We build matching boxes for the radio-frequency supplies of plasma chambers and need a variable vacuum capacitor to tune them.
A motor adjusts it many times a day, and a failure stops the chamber.

1. Capacitance: adjustable over at least 20 to 300 pF by turning one shaft.
2. Voltage: 9 kV peak in work and 15 kV peak on test. At least 20 mm of insulating surface in air between the two terminals.
3. Current: 50 A rms at 13.56 MHz, continuous, in box air of up to 40 °C.
4. Connections: two parallel terminal faces 100 mm apart, one at each end. Our straps are flat rings, 50 mm inside and 70 mm outside, with six M5 screws on a 60 mm circle that reach 6 mm into the part.
5. Drive: our insulating coupling has a 12.7 mm bore and one set screw, and grips 10 mm of shaft. The motor can spare 0.2 N·m for turning. The controller needs 20 to 40 turns over the rated range.
6. A setting must hold with the motor off, and repeat within 1 pF from either direction.
7. The motor may run into either end of travel at 0.5 N·m. The capacitor must stop it without harm.
8. Life: 100,000 full strokes.
9. The vacuum must last ten years without pumping or service.
10. Room: at most 100 mm in diameter and 150 mm long, shaft included. Mass at most 2 kg.
11. Volume is 2,000 a year. Works cost should stay under 600 euros each.
12. The maker is a vacuum-component firm with CNC turning and milling, sheet-metal presses, welding, vacuum and hydrogen furnaces, a plating line, a clean room and high-voltage test bays. It buys in castings, forgings, ceramics, bellows, mouldings, springs and standard parts.

# The design

**What the ratings ask of the electrodes**

Voltage sets the gap, and capacitance sets the area. I use concentric cylinders that mesh without touching. A gap of 0.7 mm sees 15 / 0.7 = 21 kV/mm on test. A 1.2 mm gap would be easier on the surfaces, but at the same overlap it needs twelve gaps instead of eight. That pushes the insulator to about 110 mm, over the 100 mm limit.

Eight gaps lie between a central cup of 43 mm and an outermost moving cylinder of 67 mm. Their mean diameters add up to 434 mm. Overlaps alternate between 18 and 14.5 mm, so the meshed faces give ε₀ × π × 7,025 mm² / 0.7 mm = 279 pF. Tips and end faces add to that. I estimate 316 pF fully meshed and 17 pF after a 20 mm stroke, both to be tested.

Three pairs of cylinders instead of four would need about 23 mm of overlap and a stroke of nearly 27 mm. The bellows decides against that.

**Fitting the bellows between faces 100 mm apart**

The moving electrode needs a seal that lasts ten years, so no sliding seal will do. I use a formed 316L bellows, 39 mm outside and 27 mm inside, with 22 folds of 0.12 mm wall. It works between 0.8 and 1.1 of its 67.4 mm free length: 54 mm at minimum capacitance and 74 mm at full mesh. A 27 mm stroke on the same rule needs about 99 mm at full mesh, which the body cannot hold.

Even 74 mm does not fit above the electrode, where only 40 mm is free. So the moving plate is a deep cup, and the bellows reaches down into it. The cup's outside is also the innermost electrode.

**Using the air load to remove backlash**

Air fills the bellows and vacuum surrounds it. On the mean diameter of 33 mm the air pushes the electrode toward mesh with π/4 × 33² × 0.1013 = 87 N. The bellows' own spring, estimated at 4 N/mm, brings this to about 60 N at full mesh and 140 N at the other end. The load never reverses, so it keeps nut, screw and bearing seated without a return spring. I size the drive for 165 N and the load path for 200 N.

**A screw that turns in place**

A rising screw would stand 20 mm higher at minimum capacitance and make the part 159 mm long. Here the screw stays at one height, and a nut lifts the sleeve that carries the electrode. Overall length is 139 mm.

The thread is M6 x 0.75. Over the 18 mm or so between the rated ends it gives about 24 turns; standard 1 mm pitch gives only 18. Its lead angle of 2.5 degrees is self-locking. At 165 N and a friction of 0.15 it needs about 0.1 N·m. A plain collar under the screw's head would add 0.12 N·m and exceed the motor's 0.2, so the head runs on a bought 7 x 17 x 6 thrust ball bearing.

The stainless 303 screw runs in a phosphor bronze nut with 15 mm of thread. The bellows, stiff in twist, keeps the nut from turning.

At full mesh the nut lands on the bush. Turned further, a loose screw would unload and wind out. A bronze keeper, held on the cap by four M2.5 screws, therefore sits over a collar on the screw with 0.2 mm of play.

A jam at 0.5 N·m then pulls the cap upward with 0.8 kN at most, as the keeper's friction takes a share of the torque. The cap's press fit holds only about 0.3 kN when hot, so two M2.5 set screws lock it to the bush. Each takes up to 0.4 kN, about 135 N/mm² in its core. The bush's head is 18 mm tall to bring them 3 mm above the terminal face, where a key can reach them.

**Keeping the cylinders concentric**

A stainless 304 sleeve of 15.97 mm slides in a bronze bush over 37 mm. Play is 0.012 to 0.048 mm. At the largest play the cup's end moves 0.048 / 37 × 45.5 = 0.06 mm sideways, leaving 0.64 mm and 23 kV/mm. A guide only 15 mm long, ending at the same height, would let it move about 0.11 mm.

**Current and heat through the bellows**

The current must pass the moving joint. A sliding contact would wear and shed particles in the vacuum, so the bellows carries it in a copper coat of about 25 µm. Skin depth at 13.56 MHz is 18 µm.

I estimate 14 W in the folds at 50 A, with the hottest fold nearly 100 K above the top ring. A copper boss on the top plate reaches 49 mm down inside the folds, 0.5 mm clear of them, to take up heat and keep them straight.

**A short ceramic between copper shells**

Only 20 mm of insulating surface is asked for. An alumina tube over the whole distance between the end plates would be 64 mm tall and dearer. I use a ring 25 mm high and 86.5 mm across, and bridge the rest with copper housings.

Copper shrinks about 0.7 mm more than alumina across this diameter as the brazed joint cools. The foot on the ceramic is therefore only 1 mm thick and soft enough to yield.

**Processes at 2,000 a year**

The upper housing weighs about 0.1 kg, but turning it from solid would take 1.8 kg of copper bar. Both housings are deep-drawn from 1.2 mm sheet, which asks for round bends. The rim is folded back round the end plate. Leaving turned walls 5 mm thick, to avoid a thin finishing cut, would add about 0.4 kg and use up the mass allowance.

The end plates and moving plate are forged in oxygen-free copper, then turned, with the cylinder seats of a plate cut in one chucking. The eight cylinders are turned from copper tube to a 0.8 mm wall and a round tip. Sleeve, bush, nut, screw, keeper and the 6061 cap are turned from bar. Ceramic, bellows, bearing, four M2.5 locking screws and the keeper's four screws are bought.

**Two furnace runs, then the drive**

1. Copper-gold at 1020 °C joins three open groups: lower housing, bottom plate and fixed cylinders; sleeve, moving plate and moving cylinders; upper housing and top plate.
2. These are stacked upright with the ceramic and bellows. A rod in the sleeve draws the electrode up until both bellows cuffs are home.
3. Copper-silver at 810 °C seals the body in vacuum. Waved filler rings keep the ceramic's joints open for pumping until they melt, so no pump tube is needed.
4. The copper outside is silvered. The bush is pressed in, and the nut is screwed into the sleeve to set maximum capacitance, then locked.
5. The cap goes on warm, to spare the top plate the pressing force, and is locked to the bush. Bearing, screw and keeper follow.

Bush and nut go in after the furnace, so their fits and hardness survive.

**Check against the brief**

1. Range: 17 to 316 pF estimated; to be tested.
2. Surface in air: met, 25 mm. Hold-off at 15 kV: to be tested, at 23 kV/mm with the largest guide play. Play in the brazed seats can make that 26 kV/mm, and how far off centre the two ends may be brazed has still to be set.
3. Current: to be tested. It depends on a cool top terminal, because the bellows' heat leaves that way. How cool the strap keeps it is still to be asked of the buyer.
4. Connections: met; faces 100 mm apart, six M5 threads on a 60 mm circle, 7.5 mm deep for screws that reach 6 mm.
5. Shaft: met, 12.7 mm with a 10 mm flat. Torque: about 0.1 N·m calculated, to be tested. Turns: about 24, to be confirmed with the capacitance range.
6. Holding: met; the thread's slope of 0.04 is well below even a greased friction of 0.1. Repeatability: to be tested; 1 pF is 0.06 mm of lift, and the load always acts one way.
7. End stops: to be tested at both ends. The nut's flange meets the cap at minimum capacitance and the bush at maximum, where the keeper holds the screw down. The press fits lead the torque into the body, but 0.5 N·m can jam the thread with about 0.8 kN, four times the 200 N that I allow in work, and at minimum capacitance with 1.1 kN if grease lowers the friction to 0.1. Nut, bearing and cap must be worked out for that before release. The tests must include the pull on keeper and cap, and show that the motor can back out of the jam.
8. Life: about 250,000 strokes estimated; to be tested. Fatigue of the hot bellows, and wear of the nut over some 46 km of sliding in 100,000 strokes, need a proper calculation first.
9. Vacuum life: to be tested. Every vacuum joint is brazed, so a leaking body cannot be repaired.
10. Room and mass: met at 86.5 of 100 mm, 139 of 150 mm and 1.63 of 2 kg.
11. Cost: not costed; the sum against 600 euros is due before release. Drawn housings, the short ceramic and the missing pump tube serve it.

The shaft is at the top terminal's voltage, so it relies on the insulating coupling. Whether that withstands 9 kV in work and 15 kV on test is a question for the buyer, not yet answered.

design.py (build123d, millimetres) builds the pieces and their assembly, and ends with product, the parts list, where each made piece names the folder of its shop programs. Its other words: bodies: what moves as one, the first standing still; joins: how the copies of a body hold; joints: a tree, each at 0 in the pose drawn; stops: copies that meet at the end of a range; couples: gears, screws, belts and cables; springs: their two ends; order: each copy with the way it comes from, and how far; show: about six seconds of the product at work; yearly: how many are made in a year; spec: the ratings, loads, sizes and flows of such a product; fills: oil, gas, sand, potting or vacuum in a vessel, not drawn; tolerances: datums, sizes and fits that matter, by piece.

FILE: design.py
"""Variable vacuum capacitor, 20-300 pF, 15 kV test, 9 kV working; drawn at full mesh."""
from build123d import *


# Mounting rings, the two terminals
BODY_H = 100
RING_D, RING_BORE, RING_PROUD, RING_DEPTH = 67, 52.5, 11.5, 12
MOUNT_D, MOUNT_CIRCLE, MOUNT_COUNT, MOUNT_CSK = 5, 60, 6, 5.4  # ISO M5, for a strap or panel
MOUNT_PITCH, MOUNT_THREAD, MOUNT_DRILL = 0.8, 7.5, 9
MOUNT_TURN = 8.5
LEDGE_D, LEDGE_T = 70, 1  # the housing's fold ends on it
BASE_H, BASE_DEPTH = 19, 2  # the bottom plate, and the recess inside its ring
EDGE = 0.3
BRAZE_PLAY = 0.04  # on the diameter of brazed seats

# Insulator and housings
CERAMIC_D, CERAMIC_H, CERAMIC_Z = 86.5, 25, 29
CERAMIC_BORE = 77
HOUSING_D, RIM_R = 75.5, 2.2
FOOT_D, FOOT_T, FOOT_R, FOOT_EDGE_R = 86, 1, 1.2, 0.5
SKIM = 0.2  # turned off foot and fold, so that they seal
SHEET = FOOT_T + SKIM
FLARE_D, FLARE_H, FLARE_R = 77.8, 7, 15
FOLD_H = 4.5  # the rim turns back down round the ring
FOLD_R, FOLD_BORE = RING_D / 2 - SKIM, RING_D + BRAZE_PLAY
LOWER_H = CERAMIC_Z - RING_PROUD
UPPER_H = BODY_H - RING_PROUD - CERAMIC_Z - CERAMIC_H
LEDGE_Z = RING_PROUD + FOLD_H
PLATE_H = LEDGE_Z + LEDGE_T

# Electrodes: fixed and moving cylinders alternate round the cup, each set on stepped seats.
# Eight gaps see 21 kV/mm at the test voltage, and give 316 pF on one stop and 17 pF on the other
PAIRS, GAP, WALL, CYLINDER_H = 4, 0.7, 0.8, 20
STEP, TIP_GAP, STROKE = 3.5, 2, 20
CUP_D, CUP_BORE, CUP_FLOOR, CUP_FLANGE, CUP_CONE = 43, 41, 2, 2, 10
WELL_Z = BASE_H - PAIRS * STEP
CUP_Z = WELL_Z + TIP_GAP
CUP_H = CYLINDER_H + PAIRS * STEP + CUP_FLANGE

# Bellows: air inside, vacuum outside; it carries the current and keeps the nut from turning.
# Each end is a plain cuff, brazed over a spigot: one on the top plate, one on the sleeve's foot
BELLOWS_D, BELLOWS_BORE, BELLOWS_FREE, PLY, FOLDS = 39, 27, 67.4, 0.12, 22
CUFF_H, CUFF_PLAY, LEAD_IN = 2, 0.1, 1
CUFF_D = BELLOWS_BORE - CUFF_PLAY
BELLOWS_Z = CUP_Z + CUP_FLOOR
BELLOWS_L = BODY_H - PLATE_H - BELLOWS_Z

# Boss: it reaches down close inside the folds, leads their heat to the ring and keeps them straight
BOSS_D, BOSS_H, BOSS_BORE = 26, 49, 20
SEAT_D, SEAT_DEPTH = 21, 11
FLOOR_Z = BODY_H - RING_DEPTH

# Bush: tight in the boss's seat by one band, under which its bore is relieved; the cap is tight on its head
BUSH_D, BUSH_BORE, BUSH_RELIEF_D, BUSH_RELIEF_L = 19.8, 16, 16.5, 17
BUSH_L = PLATE_H + BOSS_H - RING_DEPTH
BAND_L, TIGHT = 9.5, 0.05
SPIGOT_D, SPIGOT_DEPTH = 27, 18.5
BUSH_HEAD_H, BUSH_HEAD_BORE, BUSH_FLANGE_T = 18, 21, 1.5
BUSH_RIM_D, HEAD_BAND_L = 26.9, 5  # the head is tight in its lowest band only
BAND_D, BUSH_HEAD_D = SEAT_D + TIGHT, SPIGOT_D + TIGHT
VENT_W, VENT_DEPTH = 2, 0.6

# Sleeve: its solid foot closes the bellows and takes the whole pull; the electrode is brazed flat under it
SLIDE_PLAY, SLEEVE_L, SLEEVE_SEAT, SLEEVE_ROOM, SLEEVE_VENT_Z = 0.03, 79.5, 1, 34, 48
SLEEVE_D, SLEEVE_Z, SLEEVE_FOOT_H = BUSH_BORE - SLIDE_PLAY, BELLOWS_Z - SLEEVE_SEAT, SLEEVE_SEAT + CUFF_H
ROD_D, ROD_PITCH, ROD_THREAD, ROD_DRILL = 5, 0.8, 7, 10  # ISO M5, for the rod that holds it during assembly

# Nut: screwed into the sleeve to set the full mesh, then jammed by two set screws
NUT_D, NUT_PITCH, NUT_L, NUT_NECK_D = 10, 1, 11, 8.6
NUT_FLANGE_D, SLEEVE_THREAD = 20, 13
SPANNER_D, SPANNER_TURN = 2.5, 90  # holes for a pin spanner, which also pass the bellows' air
SET_D, SET_PITCH, SET_KEY, SET_SOCKET = 2.5, 0.45, 1.3, 1.6  # ISO 4026 M2.5
LOCK_L, LOCK_CIRCLE, LOCK_COUNT = 5, 13.2, 2
RELIEF_W, THREAD_LEAD = 2, 0.7
NUT_Z = FLOOR_Z + BUSH_FLANGE_T
LOCK_Z = SLEEVE_Z + SLEEVE_L + LOCK_L

# Cap and thrust ball bearing F7-17M
CAP_D, CAP_H, CAP_TOP_D, CAP_CHAMFER = 35, 35.2, 33, 1
CAP_BORE, CAP_WEB, CAP_HOLE, CAP_VENT_Z = 25, 1.5, 7, 22
BEARING_D = 17
BEARING_BORE, BEARING_H, RACE_T, RACE_PLAY = 7, 6, 1.8, 0.2
COLLAR_D, COLLAR_H, COLLAR_PLAY = 16, 2, 0.2  # the screw's collar, between bearing and keeper
COLLAR_ROOM = COLLAR_H + COLLAR_PLAY
CAP_TOP_Z = FLOOR_Z + CAP_H
BEARING_TOP_Z = CAP_TOP_Z - COLLAR_ROOM
CAP_ROOM = CAP_H - COLLAR_ROOM - BEARING_H - CAP_WEB

# Two more set screws lock the cap to the bush's head, just above the ring, where a key reaches them
CAP_LOCK_R, CAP_LOCK_Z, LOCK_SEAT_D = 17.25, 15, 2.7
CAP_LOCKS = [Location((CAP_LOCK_R, 0, CAP_LOCK_Z), (0, 90, 0)), Location((-CAP_LOCK_R, 0, CAP_LOCK_Z), (0, -90, 0))]

# Keeper: it holds the screw down when the nut jams on the bush
KEEPER_D, KEEPER_T, KEEPER_BORE, KEEPER_CIRCLE, KEEPER_COUNT = 29, 2.5, 13.3, 23, 4
KEEPER_SCREW_L, KEEPER_THREAD, KEEPER_DRILL, KEEPER_HOLE = 8, 6.5, 8, 2.9
KEEPER_HEAD_D, KEEPER_KEY, KEEPER_SOCKET = 4.5, 2, 1.1  # ISO 4762 M2.5

# Stops, a turn or more beyond each rated end: the nut's flange meets the bush, or the cap under the bearing
NUT_FLANGE_T = CAP_ROOM - BUSH_FLANGE_T - STROKE

# Drive screw; its head takes a half-inch coupling above the keeper
HEAD_D, HEAD_H, HEAD_EDGE = 12.7, 18, 0.5
FLAT_DEPTH, FLAT_L, FLAT_TURN = 1.2, 10, -30
SCREW_D, PITCH, SCREW_L, SCREW_NECK_D = 6, 0.75, 45, 4.9  # ISO fine thread, which locks itself
JOURNAL_D, JOURNAL_L = BEARING_BORE - SLIDE_PLAY, 5.5

ON_BASE = (Align.CENTER, Align.CENTER, Align.MIN)
HANGING = (Align.CENTER, Align.CENTER, Align.MAX)


def cylinder_bore(n):
    """Cylinders count from the inside: even ones are fixed, odd ones move."""
    return CUP_D + 2 * GAP + 2 * n * (GAP + WALL)


FIXED_SEATS = [(cylinder_bore(2 * i) + 2 * WALL + BRAZE_PLAY, WELL_Z + i * STEP) for i in range(PAIRS)]
MOVING_SEATS = [(cylinder_bore(2 * i + 1) - BRAZE_PLAY, CYLINDER_H + i * STEP) for i in range(PAIRS)]
CUP_FLANGE_D = cylinder_bore(2 * PAIRS - 1) + 2 * WALL


def rims(part, *places):
    """The round edges at each (diameter, z)."""
    return [e for e in part.edges().filter_by(GeomType.CIRCLE) for d, z in places
            if abs(e.radius - d / 2) < 1e-4 and abs(e.arc_center.Z - z) < 1e-4]


def mounting_holes(plane):
    """The blind tapped holes of a ring, under its face."""
    with BuildPart(mode=Mode.PRIVATE) as holes:
        with Locations(plane), PolarLocations(MOUNT_CIRCLE / 2, MOUNT_COUNT):
            Cylinder((MOUNT_D - MOUNT_PITCH) / 2, MOUNT_DRILL, align=HANGING)
            Cylinder(MOUNT_D / 2, MOUNT_THREAD, align=HANGING)
            Cone(0, MOUNT_CSK / 2, MOUNT_CSK / 2, align=HANGING)
    return holes.part


def make_bottom_plate():
    holes = mounting_holes(Plane.XY.rotated((180, 0, 0)))
    with BuildPart() as plate:
        Cylinder(RING_D / 2, BASE_H, align=ON_BASE)
        with Locations((0, 0, LEDGE_Z)):
            Cylinder(LEDGE_D / 2, BASE_H - LEDGE_Z, align=ON_BASE)
        Cylinder(RING_BORE / 2, BASE_DEPTH, align=ON_BASE, mode=Mode.SUBTRACT)
        for d, z in FIXED_SEATS:
            with Locations((0, 0, z)):
                Cylinder(d / 2, BASE_H, align=ON_BASE, mode=Mode.SUBTRACT)
        chamfer(rims(plate, (RING_D, 0), (RING_BORE, 0), (LEDGE_D, BASE_H), *[(d, z + STEP) for d, z in FIXED_SEATS]), EDGE)
        add(holes, mode=Mode.SUBTRACT)
    return plate.part


def make_top_plate():
    holes = mounting_holes(Plane.XY)
    with BuildPart() as plate:
        Cylinder(RING_D / 2, PLATE_H, align=HANGING)
        with Locations((0, 0, -LEDGE_Z)):
            Cylinder(LEDGE_D / 2, LEDGE_T, align=HANGING)
        Cylinder(CUFF_D / 2, PLATE_H + CUFF_H, align=HANGING)
        with Locations((0, 0, -PLATE_H - CUFF_H)):
            Cone(BOSS_D / 2, CUFF_D / 2, LEAD_IN, align=HANGING)
        Cylinder(BOSS_D / 2, PLATE_H + BOSS_H, align=HANGING)
        Hole(RING_BORE / 2, RING_DEPTH)
        CounterBoreHole(BOSS_BORE / 2, SEAT_D / 2, RING_DEPTH + SEAT_DEPTH)
        chamfer(rims(plate, (RING_D, 0), (RING_BORE, 0), (LEDGE_D, -PLATE_H), (SEAT_D, -RING_DEPTH)), EDGE)
        chamfer(rims(plate, (BOSS_D, -PLATE_H - BOSS_H)), LEAD_IN)
        add(holes, mode=Mode.SUBTRACT)
    return plate.part


def drawn_shell(height, *fold):
    """Flat foot, flare, wall, and a rim that turns inward and runs on through the points of the fold."""
    with BuildPart(mode=Mode.PRIVATE) as shell:
        with BuildSketch(Plane.XZ):
            with BuildLine():
                FilletPolyline((FOOT_D / 2, FOOT_T), (FLARE_D / 2, FOOT_T), (HOUSING_D / 2, FLARE_H),
                               (HOUSING_D / 2, height), (FOLD_R, height), *fold,
                               radius=[FOOT_R, FLARE_R, RIM_R] + [RIM_R] * len(fold))
                offset(amount=SHEET, side=Side.LEFT)
            make_face()
        revolve(axis=Axis.Z)
    return shell.part


def housing(height):
    with BuildPart() as shell:
        add(drawn_shell(height, (FOLD_R, height - FOLD_H)))
        split(bisect_by=Plane.XY)
        Hole(FOLD_BORE / 2)
        fillet(rims(shell, (FOOT_D, FOOT_T)), FOOT_EDGE_R)
    return shell.part


def make_upper_housing():
    return housing(UPPER_H)


def make_lower_housing():
    return housing(LOWER_H)


def make_insulator():
    with BuildPart() as ring:
        Cylinder(CERAMIC_D / 2, CERAMIC_H, align=ON_BASE)
        Hole(CERAMIC_BORE / 2)
        chamfer(ring.edges().filter_by(GeomType.CIRCLE), (CERAMIC_D - FOOT_D) / 2)
    return ring.part


def make_cylinder(n):
    """An electrode cylinder; its tip is round, to keep the field low."""
    inner, outer, shoulder = cylinder_bore(n) / 2, cylinder_bore(n) / 2 + WALL, CYLINDER_H - WALL / 2
    with BuildPart() as cylinder:
        with BuildSketch(Plane.XZ):
            with BuildLine():
                Polyline((inner, shoulder), (inner, 0), (outer, 0), (outer, shoulder))
                ThreePointArc((outer, shoulder), (inner + WALL / 2, CYLINDER_H), (inner, shoulder))
            make_face()
        revolve(axis=Axis.Z)
    return cylinder.part


def make_moving_plate():
    """A stepped flange on a cup, which is the innermost electrode and takes the foot of the sleeve."""
    with BuildPart() as plate:
        Cylinder(CUP_D / 2, CUP_H, align=ON_BASE)
        with Locations((0, 0, CUP_H)):
            for d, z in MOVING_SEATS:
                Cylinder(d / 2, CUP_H - z, align=HANGING)
            Cylinder(CUP_FLANGE_D / 2, CUP_FLANGE, align=HANGING)
            Hole(CUP_BORE / 2, CUP_H - CUP_FLOOR)
            Hole((CUFF_D + BRAZE_PLAY) / 2, CUP_H - CUP_FLOOR + SLEEVE_SEAT)
        chamfer(rims(plate, (CUP_BORE, CUP_H)), CUP_CONE)
        chamfer(rims(plate, *MOVING_SEATS), EDGE)
        fillet(rims(plate, (CUP_D, 0), (CUP_FLANGE_D, CUP_H)), WALL)
    return plate.part


def make_bellows():
    # The room that its folds and its two cuffs take
    with BuildPart() as bellows:
        Cylinder(BELLOWS_D / 2, BELLOWS_L, align=ON_BASE)
        Hole(BELLOWS_BORE / 2)
    return bellows.part


def make_sleeve():
    with BuildPart() as sleeve:
        Cylinder(SLEEVE_D / 2, SLEEVE_L, align=ON_BASE)
        Cylinder(CUFF_D / 2, SLEEVE_FOOT_H, align=ON_BASE)
        with Locations((0, 0, SLEEVE_FOOT_H)):
            Cone(CUFF_D / 2, BOSS_D / 2, LEAD_IN, align=ON_BASE)
        with Locations((0, 0, SLEEVE_L)):
            CounterBoreHole((NUT_D - NUT_PITCH) / 2, NUT_D / 2, SLEEVE_THREAD, SLEEVE_ROOM)
        with Locations((0, 0, SLEEVE_L - SLEEVE_ROOM)):
            CounterBoreHole((ROD_D - ROD_PITCH) / 2, ROD_D / 2, ROD_THREAD, ROD_DRILL)
        chamfer(rims(sleeve, (CUFF_D, 0), (SLEEVE_D, SLEEVE_L)), EDGE)
        with Locations(Location((SLEEVE_D / 2, 0, SLEEVE_VENT_Z), (0, 90, 0))):  # vent into the bush's groove
            Hole(VENT_W / 2, SLEEVE_D / 2)
    return sleeve.part


def make_guide_bush():
    with BuildPart() as bush:
        Cylinder(BUSH_RIM_D / 2, BUSH_HEAD_H, align=ON_BASE)
        Cylinder(BUSH_HEAD_D / 2, HEAD_BAND_L, align=ON_BASE)
        with Locations((0, 0, HEAD_BAND_L)):
            Cone(BUSH_HEAD_D / 2, BUSH_RIM_D / 2, LEAD_IN, align=ON_BASE)
        Cylinder(BAND_D / 2, BAND_L, align=HANGING)
        with Locations((0, 0, -BAND_L)):
            Cone(BUSH_D / 2, BAND_D / 2, LEAD_IN, align=HANGING)
        Cylinder(BUSH_D / 2, BUSH_L, align=HANGING)
        CounterBoreHole(BUSH_BORE / 2, BUSH_RELIEF_D / 2, BUSH_RELIEF_L)
        with Locations((0, 0, BUSH_HEAD_H)):
            Hole(BUSH_HEAD_BORE / 2, BUSH_HEAD_H - BUSH_FLANGE_T)
        chamfer(rims(bush, (BUSH_RIM_D, BUSH_HEAD_H), (BUSH_D, -BUSH_L), (BUSH_BORE, -BUSH_L)), EDGE)
        with BuildSketch():  # groove through which the bellows breathes
            Rectangle(BUSH_BORE / 2 + VENT_DEPTH, VENT_W, align=(Align.MIN, Align.CENTER))
        extrude(amount=BUSH_L, both=True, mode=Mode.SUBTRACT)
        with Locations(*CAP_LOCKS):  # blind seats for the points of the cap's set screws
            Cylinder(LOCK_SEAT_D / 2, 2 * LOCK_L, mode=Mode.SUBTRACT)
    return bush.part


def make_drive_nut():
    with BuildPart() as nut:
        Cylinder(NUT_FLANGE_D / 2, NUT_FLANGE_T, align=ON_BASE)
        Cylinder(NUT_NECK_D / 2, RELIEF_W, align=HANGING)
        with Locations((0, 0, -RELIEF_W)):
            Cylinder(NUT_D / 2, NUT_L - RELIEF_W, align=HANGING)
        Hole(SCREW_D / 2)
        chamfer(rims(nut, (NUT_D, -NUT_L)), THREAD_LEAD)
        chamfer(rims(nut, (NUT_FLANGE_D, 0), (NUT_FLANGE_D, NUT_FLANGE_T)), EDGE)
        with PolarLocations(LOCK_CIRCLE / 2, LOCK_COUNT):
            Hole(SET_D / 2)
        with PolarLocations(LOCK_CIRCLE / 2, LOCK_COUNT, SPANNER_TURN):
            Hole(SPANNER_D / 2)
    return nut.part


def make_cap():
    with BuildPart() as cap:
        Cylinder(CAP_D / 2, CAP_H - CAP_CHAMFER, align=ON_BASE)
        with Locations((0, 0, CAP_H)):
            Cone(CAP_D / 2, CAP_TOP_D / 2, CAP_CHAMFER, align=HANGING)
            CounterBoreHole(CAP_HOLE / 2, BEARING_D / 2, BEARING_H + COLLAR_ROOM)
            with PolarLocations(KEEPER_CIRCLE / 2, KEEPER_COUNT):
                CounterBoreHole((SET_D - SET_PITCH) / 2, SET_D / 2, KEEPER_THREAD, KEEPER_DRILL)
        Cylinder(CAP_BORE / 2, CAP_ROOM, align=ON_BASE, mode=Mode.SUBTRACT)
        Cylinder(SPIGOT_D / 2, SPIGOT_DEPTH, align=ON_BASE, mode=Mode.SUBTRACT)
        chamfer(rims(cap, (CAP_D, 0), (SPIGOT_D, 0), (BEARING_D, CAP_H)), EDGE)
        with Locations(Location((0, CAP_D / 2, CAP_VENT_Z), (-90, 0, 0))):  # vent
            Hole(VENT_W / 2, CAP_D / 2)
        with Locations(*CAP_LOCKS):
            Cylinder(SET_D / 2, 2 * LOCK_L, mode=Mode.SUBTRACT)
    return cap.part


def make_drive_screw():
    with BuildPart() as screw:
        Cylinder(HEAD_D / 2, HEAD_H, align=ON_BASE)
        Cylinder(COLLAR_D / 2, COLLAR_H, align=ON_BASE)
        Cylinder(JOURNAL_D / 2, JOURNAL_L, align=HANGING)
        with Locations((0, 0, -SCREW_L)):
            Cylinder(SCREW_NECK_D / 2, SCREW_L, align=ON_BASE)
            Cylinder(SCREW_D / 2, SCREW_L - JOURNAL_L - RELIEF_W, align=ON_BASE)
        chamfer(rims(screw, (HEAD_D, HEAD_H)), HEAD_EDGE)
        chamfer(rims(screw, (COLLAR_D, 0), (COLLAR_D, COLLAR_H)), EDGE)
        chamfer(rims(screw, (SCREW_D, -SCREW_L)), THREAD_LEAD)
        with Locations((HEAD_D / 2, 0, HEAD_H)):  # flat for the coupling's set screw
            Box(2 * FLAT_DEPTH, HEAD_D, FLAT_L, align=HANGING, mode=Mode.SUBTRACT)
    return screw.part


def make_bearing_seat_race():
    # The housing washer with the balls and their cage as one ring
    with BuildPart() as race:
        Cylinder(BEARING_D / 2, RACE_T, align=ON_BASE)
        Cylinder((BEARING_D - RACE_PLAY) / 2, BEARING_H - RACE_T, align=ON_BASE)
        Hole((BEARING_BORE + RACE_PLAY) / 2)
        chamfer(rims(race, (BEARING_D, 0)), EDGE)
    return race.part


def make_bearing_shaft_race():
    with BuildPart() as race:
        Cylinder((BEARING_D - RACE_PLAY) / 2, RACE_T, align=HANGING)
        Hole(BEARING_BORE / 2)
        chamfer(race.edges().group_by(Axis.Z)[-1], EDGE)
    return race.part


def make_locking_screw():
    with BuildPart() as screw:
        Cylinder(SET_D / 2, LOCK_L, align=HANGING)
        chamfer(rims(screw, (SET_D, -LOCK_L)), EDGE)
        with BuildSketch():
            RegularPolygon(SET_KEY / 2, 6, major_radius=False)
        extrude(amount=-SET_SOCKET, mode=Mode.SUBTRACT)
    return screw.part


def make_keeper():
    with BuildPart() as keeper:
        Cylinder(KEEPER_D / 2, KEEPER_T, align=ON_BASE)
        Hole(KEEPER_BORE / 2)
        chamfer(rims(keeper, (KEEPER_D, KEEPER_T)), EDGE)
        with PolarLocations(KEEPER_CIRCLE / 2, KEEPER_COUNT):
            Hole(KEEPER_HOLE / 2)
    return keeper.part


def make_keeper_screw():
    with BuildPart() as screw:
        Cylinder(KEEPER_HEAD_D / 2, SET_D, align=ON_BASE)
        Cylinder(SET_D / 2, KEEPER_SCREW_L, align=HANGING)
        chamfer(rims(screw, (SET_D, -KEEPER_SCREW_L)), EDGE)
        with BuildSketch(Plane.XY.offset(SET_D)):
            RegularPolygon(KEEPER_KEY / 2, 6, major_radius=False)
        extrude(amount=-KEEPER_SOCKET, mode=Mode.SUBTRACT)
    return screw.part


if __name__ == "__main__":
    fixed = [Pos(0, 0, WELL_Z + i * STEP) for i in range(PAIRS)]
    moving = [Location((0, 0, CUP_Z + z + STEP), (180, 0, 0)) for _, z in MOVING_SEATS]
    locks = [Pos(0, 0, LOCK_Z) * place for place in PolarLocations(LOCK_CIRCLE / 2, LOCK_COUNT)]
    locks += [Pos(0, 0, FLOOR_Z) * place for place in CAP_LOCKS]
    lock_screw = make_locking_screw()
    keeps = [Pos(0, 0, CAP_TOP_Z + KEEPER_T) * place for place in PolarLocations(KEEPER_CIRCLE / 2, KEEPER_COUNT)]
    keeper_screw = make_keeper_screw()
    assembly = Compound(children=[
        Location((0, 0, 0), (0, 0, MOUNT_TURN)) * make_bottom_plate(),  # Bottom plate-1
        Location((0, 0, CERAMIC_Z), (180, 0, 0)) * make_lower_housing(),  # Lower housing-1
        Location((0, 0, CERAMIC_Z)) * make_insulator(),  # Insulator-1
        Location((0, 0, CERAMIC_Z + CERAMIC_H)) * make_upper_housing(),  # Upper housing-1
        Location((0, 0, BODY_H), (0, 0, MOUNT_TURN)) * make_top_plate(),  # Top plate-1
        fixed[0] * make_cylinder(0),  # Fixed cylinder A-1
        fixed[1] * make_cylinder(2),  # Fixed cylinder B-1
        fixed[2] * make_cylinder(4),  # Fixed cylinder C-1
        fixed[3] * make_cylinder(6),  # Fixed cylinder D-1
        moving[0] * make_cylinder(1),  # Moving cylinder A-1
        moving[1] * make_cylinder(3),  # Moving cylinder B-1
        moving[2] * make_cylinder(5),  # Moving cylinder C-1
        moving[3] * make_cylinder(7),  # Moving cylinder D-1
        Location((0, 0, CUP_Z)) * make_moving_plate(),  # Moving plate-1
        Location((0, 0, BELLOWS_Z)) * make_bellows(),  # Bellows-1
        Location((0, 0, SLEEVE_Z)) * make_sleeve(),  # Sleeve-1
        Location((0, 0, FLOOR_Z)) * make_guide_bush(),  # Guide bush-1
        Location((0, 0, NUT_Z)) * make_drive_nut(),  # Drive nut-1
        *[place * lock_screw for place in locks],  # Locking screw
        Location((0, 0, FLOOR_Z)) * make_cap(),  # Cap-1
        Location((0, 0, BEARING_TOP_Z - BEARING_H)) * make_bearing_seat_race(),  # Bearing seat race-1
        Location((0, 0, BEARING_TOP_Z)) * make_bearing_shaft_race(),  # Bearing shaft race-1
        Location((0, 0, BEARING_TOP_Z), (0, 0, FLAT_TURN)) * make_drive_screw(),  # Drive screw-1
        Location((0, 0, CAP_TOP_Z)) * make_keeper(),  # Keeper-1
        *[place * keeper_screw for place in keeps],  # Keeper screw
    ])

COPPER, SILVERED, UP, DOWN = "copper OFHC", "#bdb6a8 silver", [0, 0, 1], [0, 0, -1]
FIXED = [f"Fixed cylinder {letter}" for letter in "ABCD"]
MOVING = [f"Moving cylinder {letter}" for letter in "ABCD"]
BEARING = f"thrust ball bearing F7-17M {BEARING_BORE} x {BEARING_D} x {BEARING_H}"
FULL_TURN = 360 * STROKE / PITCH


def thread(male, d, pitch, start, end):
    return {"male": male, "d": d, "pitch": pitch, "from": [0, 0, start], "to": [0, 0, end]}


def limits(d, z, band):
    return {"at": [0, d / 2, z], "size": band}


def put(*copies, travel, way=UP):
    return {"put": list(copies), "from": way, "travel": travel}


product = {
    "name": "Variable vacuum capacitor 20-300 pF, 15 kV / 9 kV",
    "yearly": 2000,
    "pieces": {
        "Bottom plate": {"folder": "bottom_plate", "material": COPPER, "finish": SILVERED},
        "Lower housing": {"folder": "lower_housing", "material": COPPER, "finish": SILVERED},
        "Insulator": {"folder": "insulator", "material": "ceramic Al2O3", "finish": "#f4f6fa ceramic"},
        "Upper housing": {"folder": "upper_housing", "material": COPPER, "finish": SILVERED},
        "Top plate": {"folder": "top_plate", "material": COPPER, "finish": SILVERED},
        **{name: {"folder": name.lower().replace(" ", "_"), "material": COPPER, "finish": "copper"} for name in FIXED + MOVING},
        "Moving plate": {"folder": "moving_plate", "material": COPPER, "finish": "copper"},
        "Bellows": {"folder": "bellows", "material": "stainless steel 316L", "finish": "copper"},
        "Sleeve": {"folder": "sleeve", "material": "stainless steel 304", "finish": "stainless steel",
                   "threads": [thread(False, NUT_D, NUT_PITCH, SLEEVE_L, SLEEVE_L - SLEEVE_THREAD)]},
        "Guide bush": {"folder": "guide_bush", "material": "phosphor bronze", "finish": "bronze"},
        "Drive nut": {"folder": "drive_nut", "material": "phosphor bronze", "finish": "bronze",
                      "threads": [thread(True, NUT_D, NUT_PITCH, -RELIEF_W, -NUT_L), thread(False, SCREW_D, PITCH, NUT_FLANGE_T, -NUT_L)]},
        "Cap": {"folder": "cap", "material": "aluminium 6061-T6", "finish": "#9a1c2a anodised"},
        "Drive screw": {"folder": "drive_screw", "material": "stainless steel 303", "finish": "stainless steel",
                        "threads": [thread(True, SCREW_D, PITCH, -JOURNAL_L - RELIEF_W, -SCREW_L)]},
        "Bearing seat race": {"bought": BEARING, "material": "bearing steel 100Cr6", "finish": "steel", "grams": 4},
        "Bearing shaft race": {"bought": BEARING, "material": "bearing steel 100Cr6", "finish": "steel", "grams": 2},
        "Locking screw": {"bought": f"ISO4026 M{SET_D}x{LOCK_L}"},
        "Keeper": {"folder": "keeper", "material": "phosphor bronze", "finish": "bronze"},
        "Keeper screw": {"bought": f"ISO4762 M{SET_D}x{KEEPER_SCREW_L}"},
    },
    "bodies": {
        "body": ["Bottom plate-1"],
        "electrode": ["Moving plate-1", *[f"{name}-1" for name in MOVING], "Sleeve-1", "Drive nut-1", "Locking screw-1", "Locking screw-2"],
        "shaft": ["Drive screw-1", "Bearing shaft race-1"],
    },
    "joins": [
        # First furnace run, copper-gold at 1020 C, which stays solid in the second; the filler is not drawn
        ["Lower housing-1", "Bottom plate-1", "braze"],
        *[[f"{name}-1", "Bottom plate-1", "braze"] for name in FIXED],
        ["Sleeve-1", "Moving plate-1", "braze"],
        *[[f"{name}-1", "Moving plate-1", "braze"] for name in MOVING],
        ["Upper housing-1", "Top plate-1", "braze"],
        # Second run, copper-silver at 810 C: waved filler rings hold the ceramic's joints open for pumping until they melt
        ["Lower housing-1", "Insulator-1", "braze"],
        ["Upper housing-1", "Insulator-1", "braze"],
        ["Bellows-1", "Top plate-1", "braze"],
        # After brazing and silvering; these lead the torque at both stops into the body
        ["Guide bush-1", "Top plate-1", "press"],
        ["Guide bush-1", "Cap-1", "press"],
        # Bearing and screw have no join: over the whole rated range the air load seats them in the cap,
        # and past full mesh the keeper holds them there
    ],
    # Bush and cap stay tight from 0 to 125 C, and the guide's play stays under 0.05
    "tolerances": {
        "Top plate": {"features": [limits(SEAT_D, -RING_DEPTH - BAND_L / 2, "H7")]},
        "Guide bush": {"features": [limits(BAND_D, -BAND_L / 2, "js7"), limits(BUSH_HEAD_D, HEAD_BAND_L / 2, "js7"),
                                    limits(BUSH_BORE, -BUSH_L / 2, "JS7")]},
        "Cap": {"features": [limits(SPIGOT_D, HEAD_BAND_L / 2, "JS7")]},
        "Sleeve": {"features": [limits(SLEEVE_D, SLEEVE_L / 2, "js7")]},
    },
    "joints": [
        # Clockwise draws the electrodes apart. Turned back past 0, the screw lifts against its keeper and jams
        {"name": "tune", "type": "hinge", "on": "body", "moves": "shaft", "at": [0, 0, BEARING_TOP_Z], "axis": [0, 0, -1], "range": [0, FULL_TURN]},
        # The guide is round: only the bellows' stiffness in twist keeps the electrode from turning
        {"name": "lift", "type": "slide", "on": "body", "moves": "electrode", "at": [0, 0, FLOOR_Z], "axis": UP, "range": [0, STROKE]},
    ],
    "couples": [{"follows": "lift", "drive": "tune", "ratio": PITCH / 360, "between": ["Drive nut-1", "Drive screw-1"]}],
    "stops": [
        {"joint": "lift", "at": 0, "between": ["Drive nut-1", "Guide bush-1"]},
        {"joint": "lift", "at": STROKE, "between": ["Drive nut-1", "Cap-1"]},
    ],
    # 87 N of air load in the bellows, not its spring, returns the electrode; together they give 60 to 140 N
    "springs": [{"copy": "Bellows-1", "from": ["electrode", [0, 0, BELLOWS_Z]], "to": ["body", [0, 0, BELLOWS_Z + BELLOWS_L]]}],
    "fills": [{"in": "Bottom plate-1", "of": "vacuum", "litres": 0.2}],
    "order": [
        {"group": "brazed body", "steps": [
            # First run: three open groups, each standing so that weight closes its seats
            {"group": "fixed end", "steps": [  # on the housing's rim, tips up
                {"put": ["Lower housing-1"]},
                put("Bottom plate-1", travel=35),
                *[put(f"{name}-1", travel=35) for name in FIXED],
            ]},
            {"group": "moving electrode", "steps": [  # upside down on the sleeve, tips up
                {"put": ["Sleeve-1"]},
                put("Moving plate-1", travel=40, way=DOWN),
                *[put(f"{name}-1", travel=40, way=DOWN) for name in MOVING],
            ]},
            {"group": "top end", "steps": [  # upside down on the housing's rim
                {"put": ["Upper housing-1"]},
                put("Top plate-1", travel=50, way=DOWN),
            ]},
            # Second run, upright: a fixture centres rings, ceramic and sleeve, and a rod in the sleeve's floor
            # draws the electrode up until both cuffs are home
            {"put": ["@fixed end"]},
            put("Insulator-1", travel=20),
            put("@moving electrode", travel=50),
            put("Bellows-1", travel=85),
            put("@top end", travel=60),
        ]},
        {"put": ["@brazed body"]},
        # The rod keeps the electrodes apart until the nut is in: the chilled bush and the nut pass over it
        put("Guide bush-1", travel=70),
        # Nut and screws are turned in; guide, thread and bearing are greased
        put("Drive nut-1", travel=30),
        put("Locking screw-1", "Locking screw-2", travel=20),
        # The cap goes on warm, then two set screws lock it to the bush
        put("Cap-1", travel=20),
        put("Locking screw-3", travel=10, way=[1, 0, 0]),
        put("Locking screw-4", travel=10, way=[-1, 0, 0]),
        put("Bearing seat race-1", "Bearing shaft race-1", travel=10),
        put("Drive screw-1", travel=50),
        put("Keeper-1", travel=20),
        put(*[f"Keeper screw-{n + 1}" for n in range(KEEPER_COUNT)], travel=10),
    ],
    "show": [{"move": {"tune": 180}, "seconds": 1}, {"move": {"tune": FULL_TURN}, "seconds": 3}, {"move": {"tune": 0}, "seconds": 3}],
    "spec": {
        "size": [CERAMIC_D, CERAMIC_D, BEARING_TOP_Z + HEAD_H],
        "grams": 1630,
        "mates": [["Top plate-1", f"PCD {MOUNT_CIRCLE}"], ["Bottom plate-1", f"PCD {MOUNT_CIRCLE}"],
                  ["Top plate-1", f"M{MOUNT_D}"], ["Bottom plate-1", f"M{MOUNT_D}"], ["Drive screw-1", f"shaft {HEAD_D}"]],
        "vacuum": [f"{name}-1" for name in ["Bottom plate", "Lower housing", "Insulator", "Upper housing", "Top plate", "Bellows", "Moving plate", *FIXED, *MOVING]],
        "mbar": 1e-6,
        "range_c": [0, 125],
        "volts": 9000,  # peak RF, working
        "watts": 25,  # loss at full RF current; the bellows' share of 14 W warms its hottest fold by nearly 100 K
        "picofarads": [20, 300],
        # The bellows breathes through the bush's groove, the nut's spanner holes and the cap's vent
        "flows": [{"of": "air", "bar": 0, "in": [0, CAP_BORE / 2 + 1, FLOOR_Z + CAP_VENT_Z], "out": [BOSS_BORE / 2, 0, FLOOR_Z - BUSH_L - 1], "open": {"tune": 0}}],
        "work": [{"drive": "tune", "by": "motor", "out": "lift", "travel": STROKE, "newtons": 165, "rated": 700}],
        "loads": [{"joint": "lift", "newtons": 200}],
    },
}
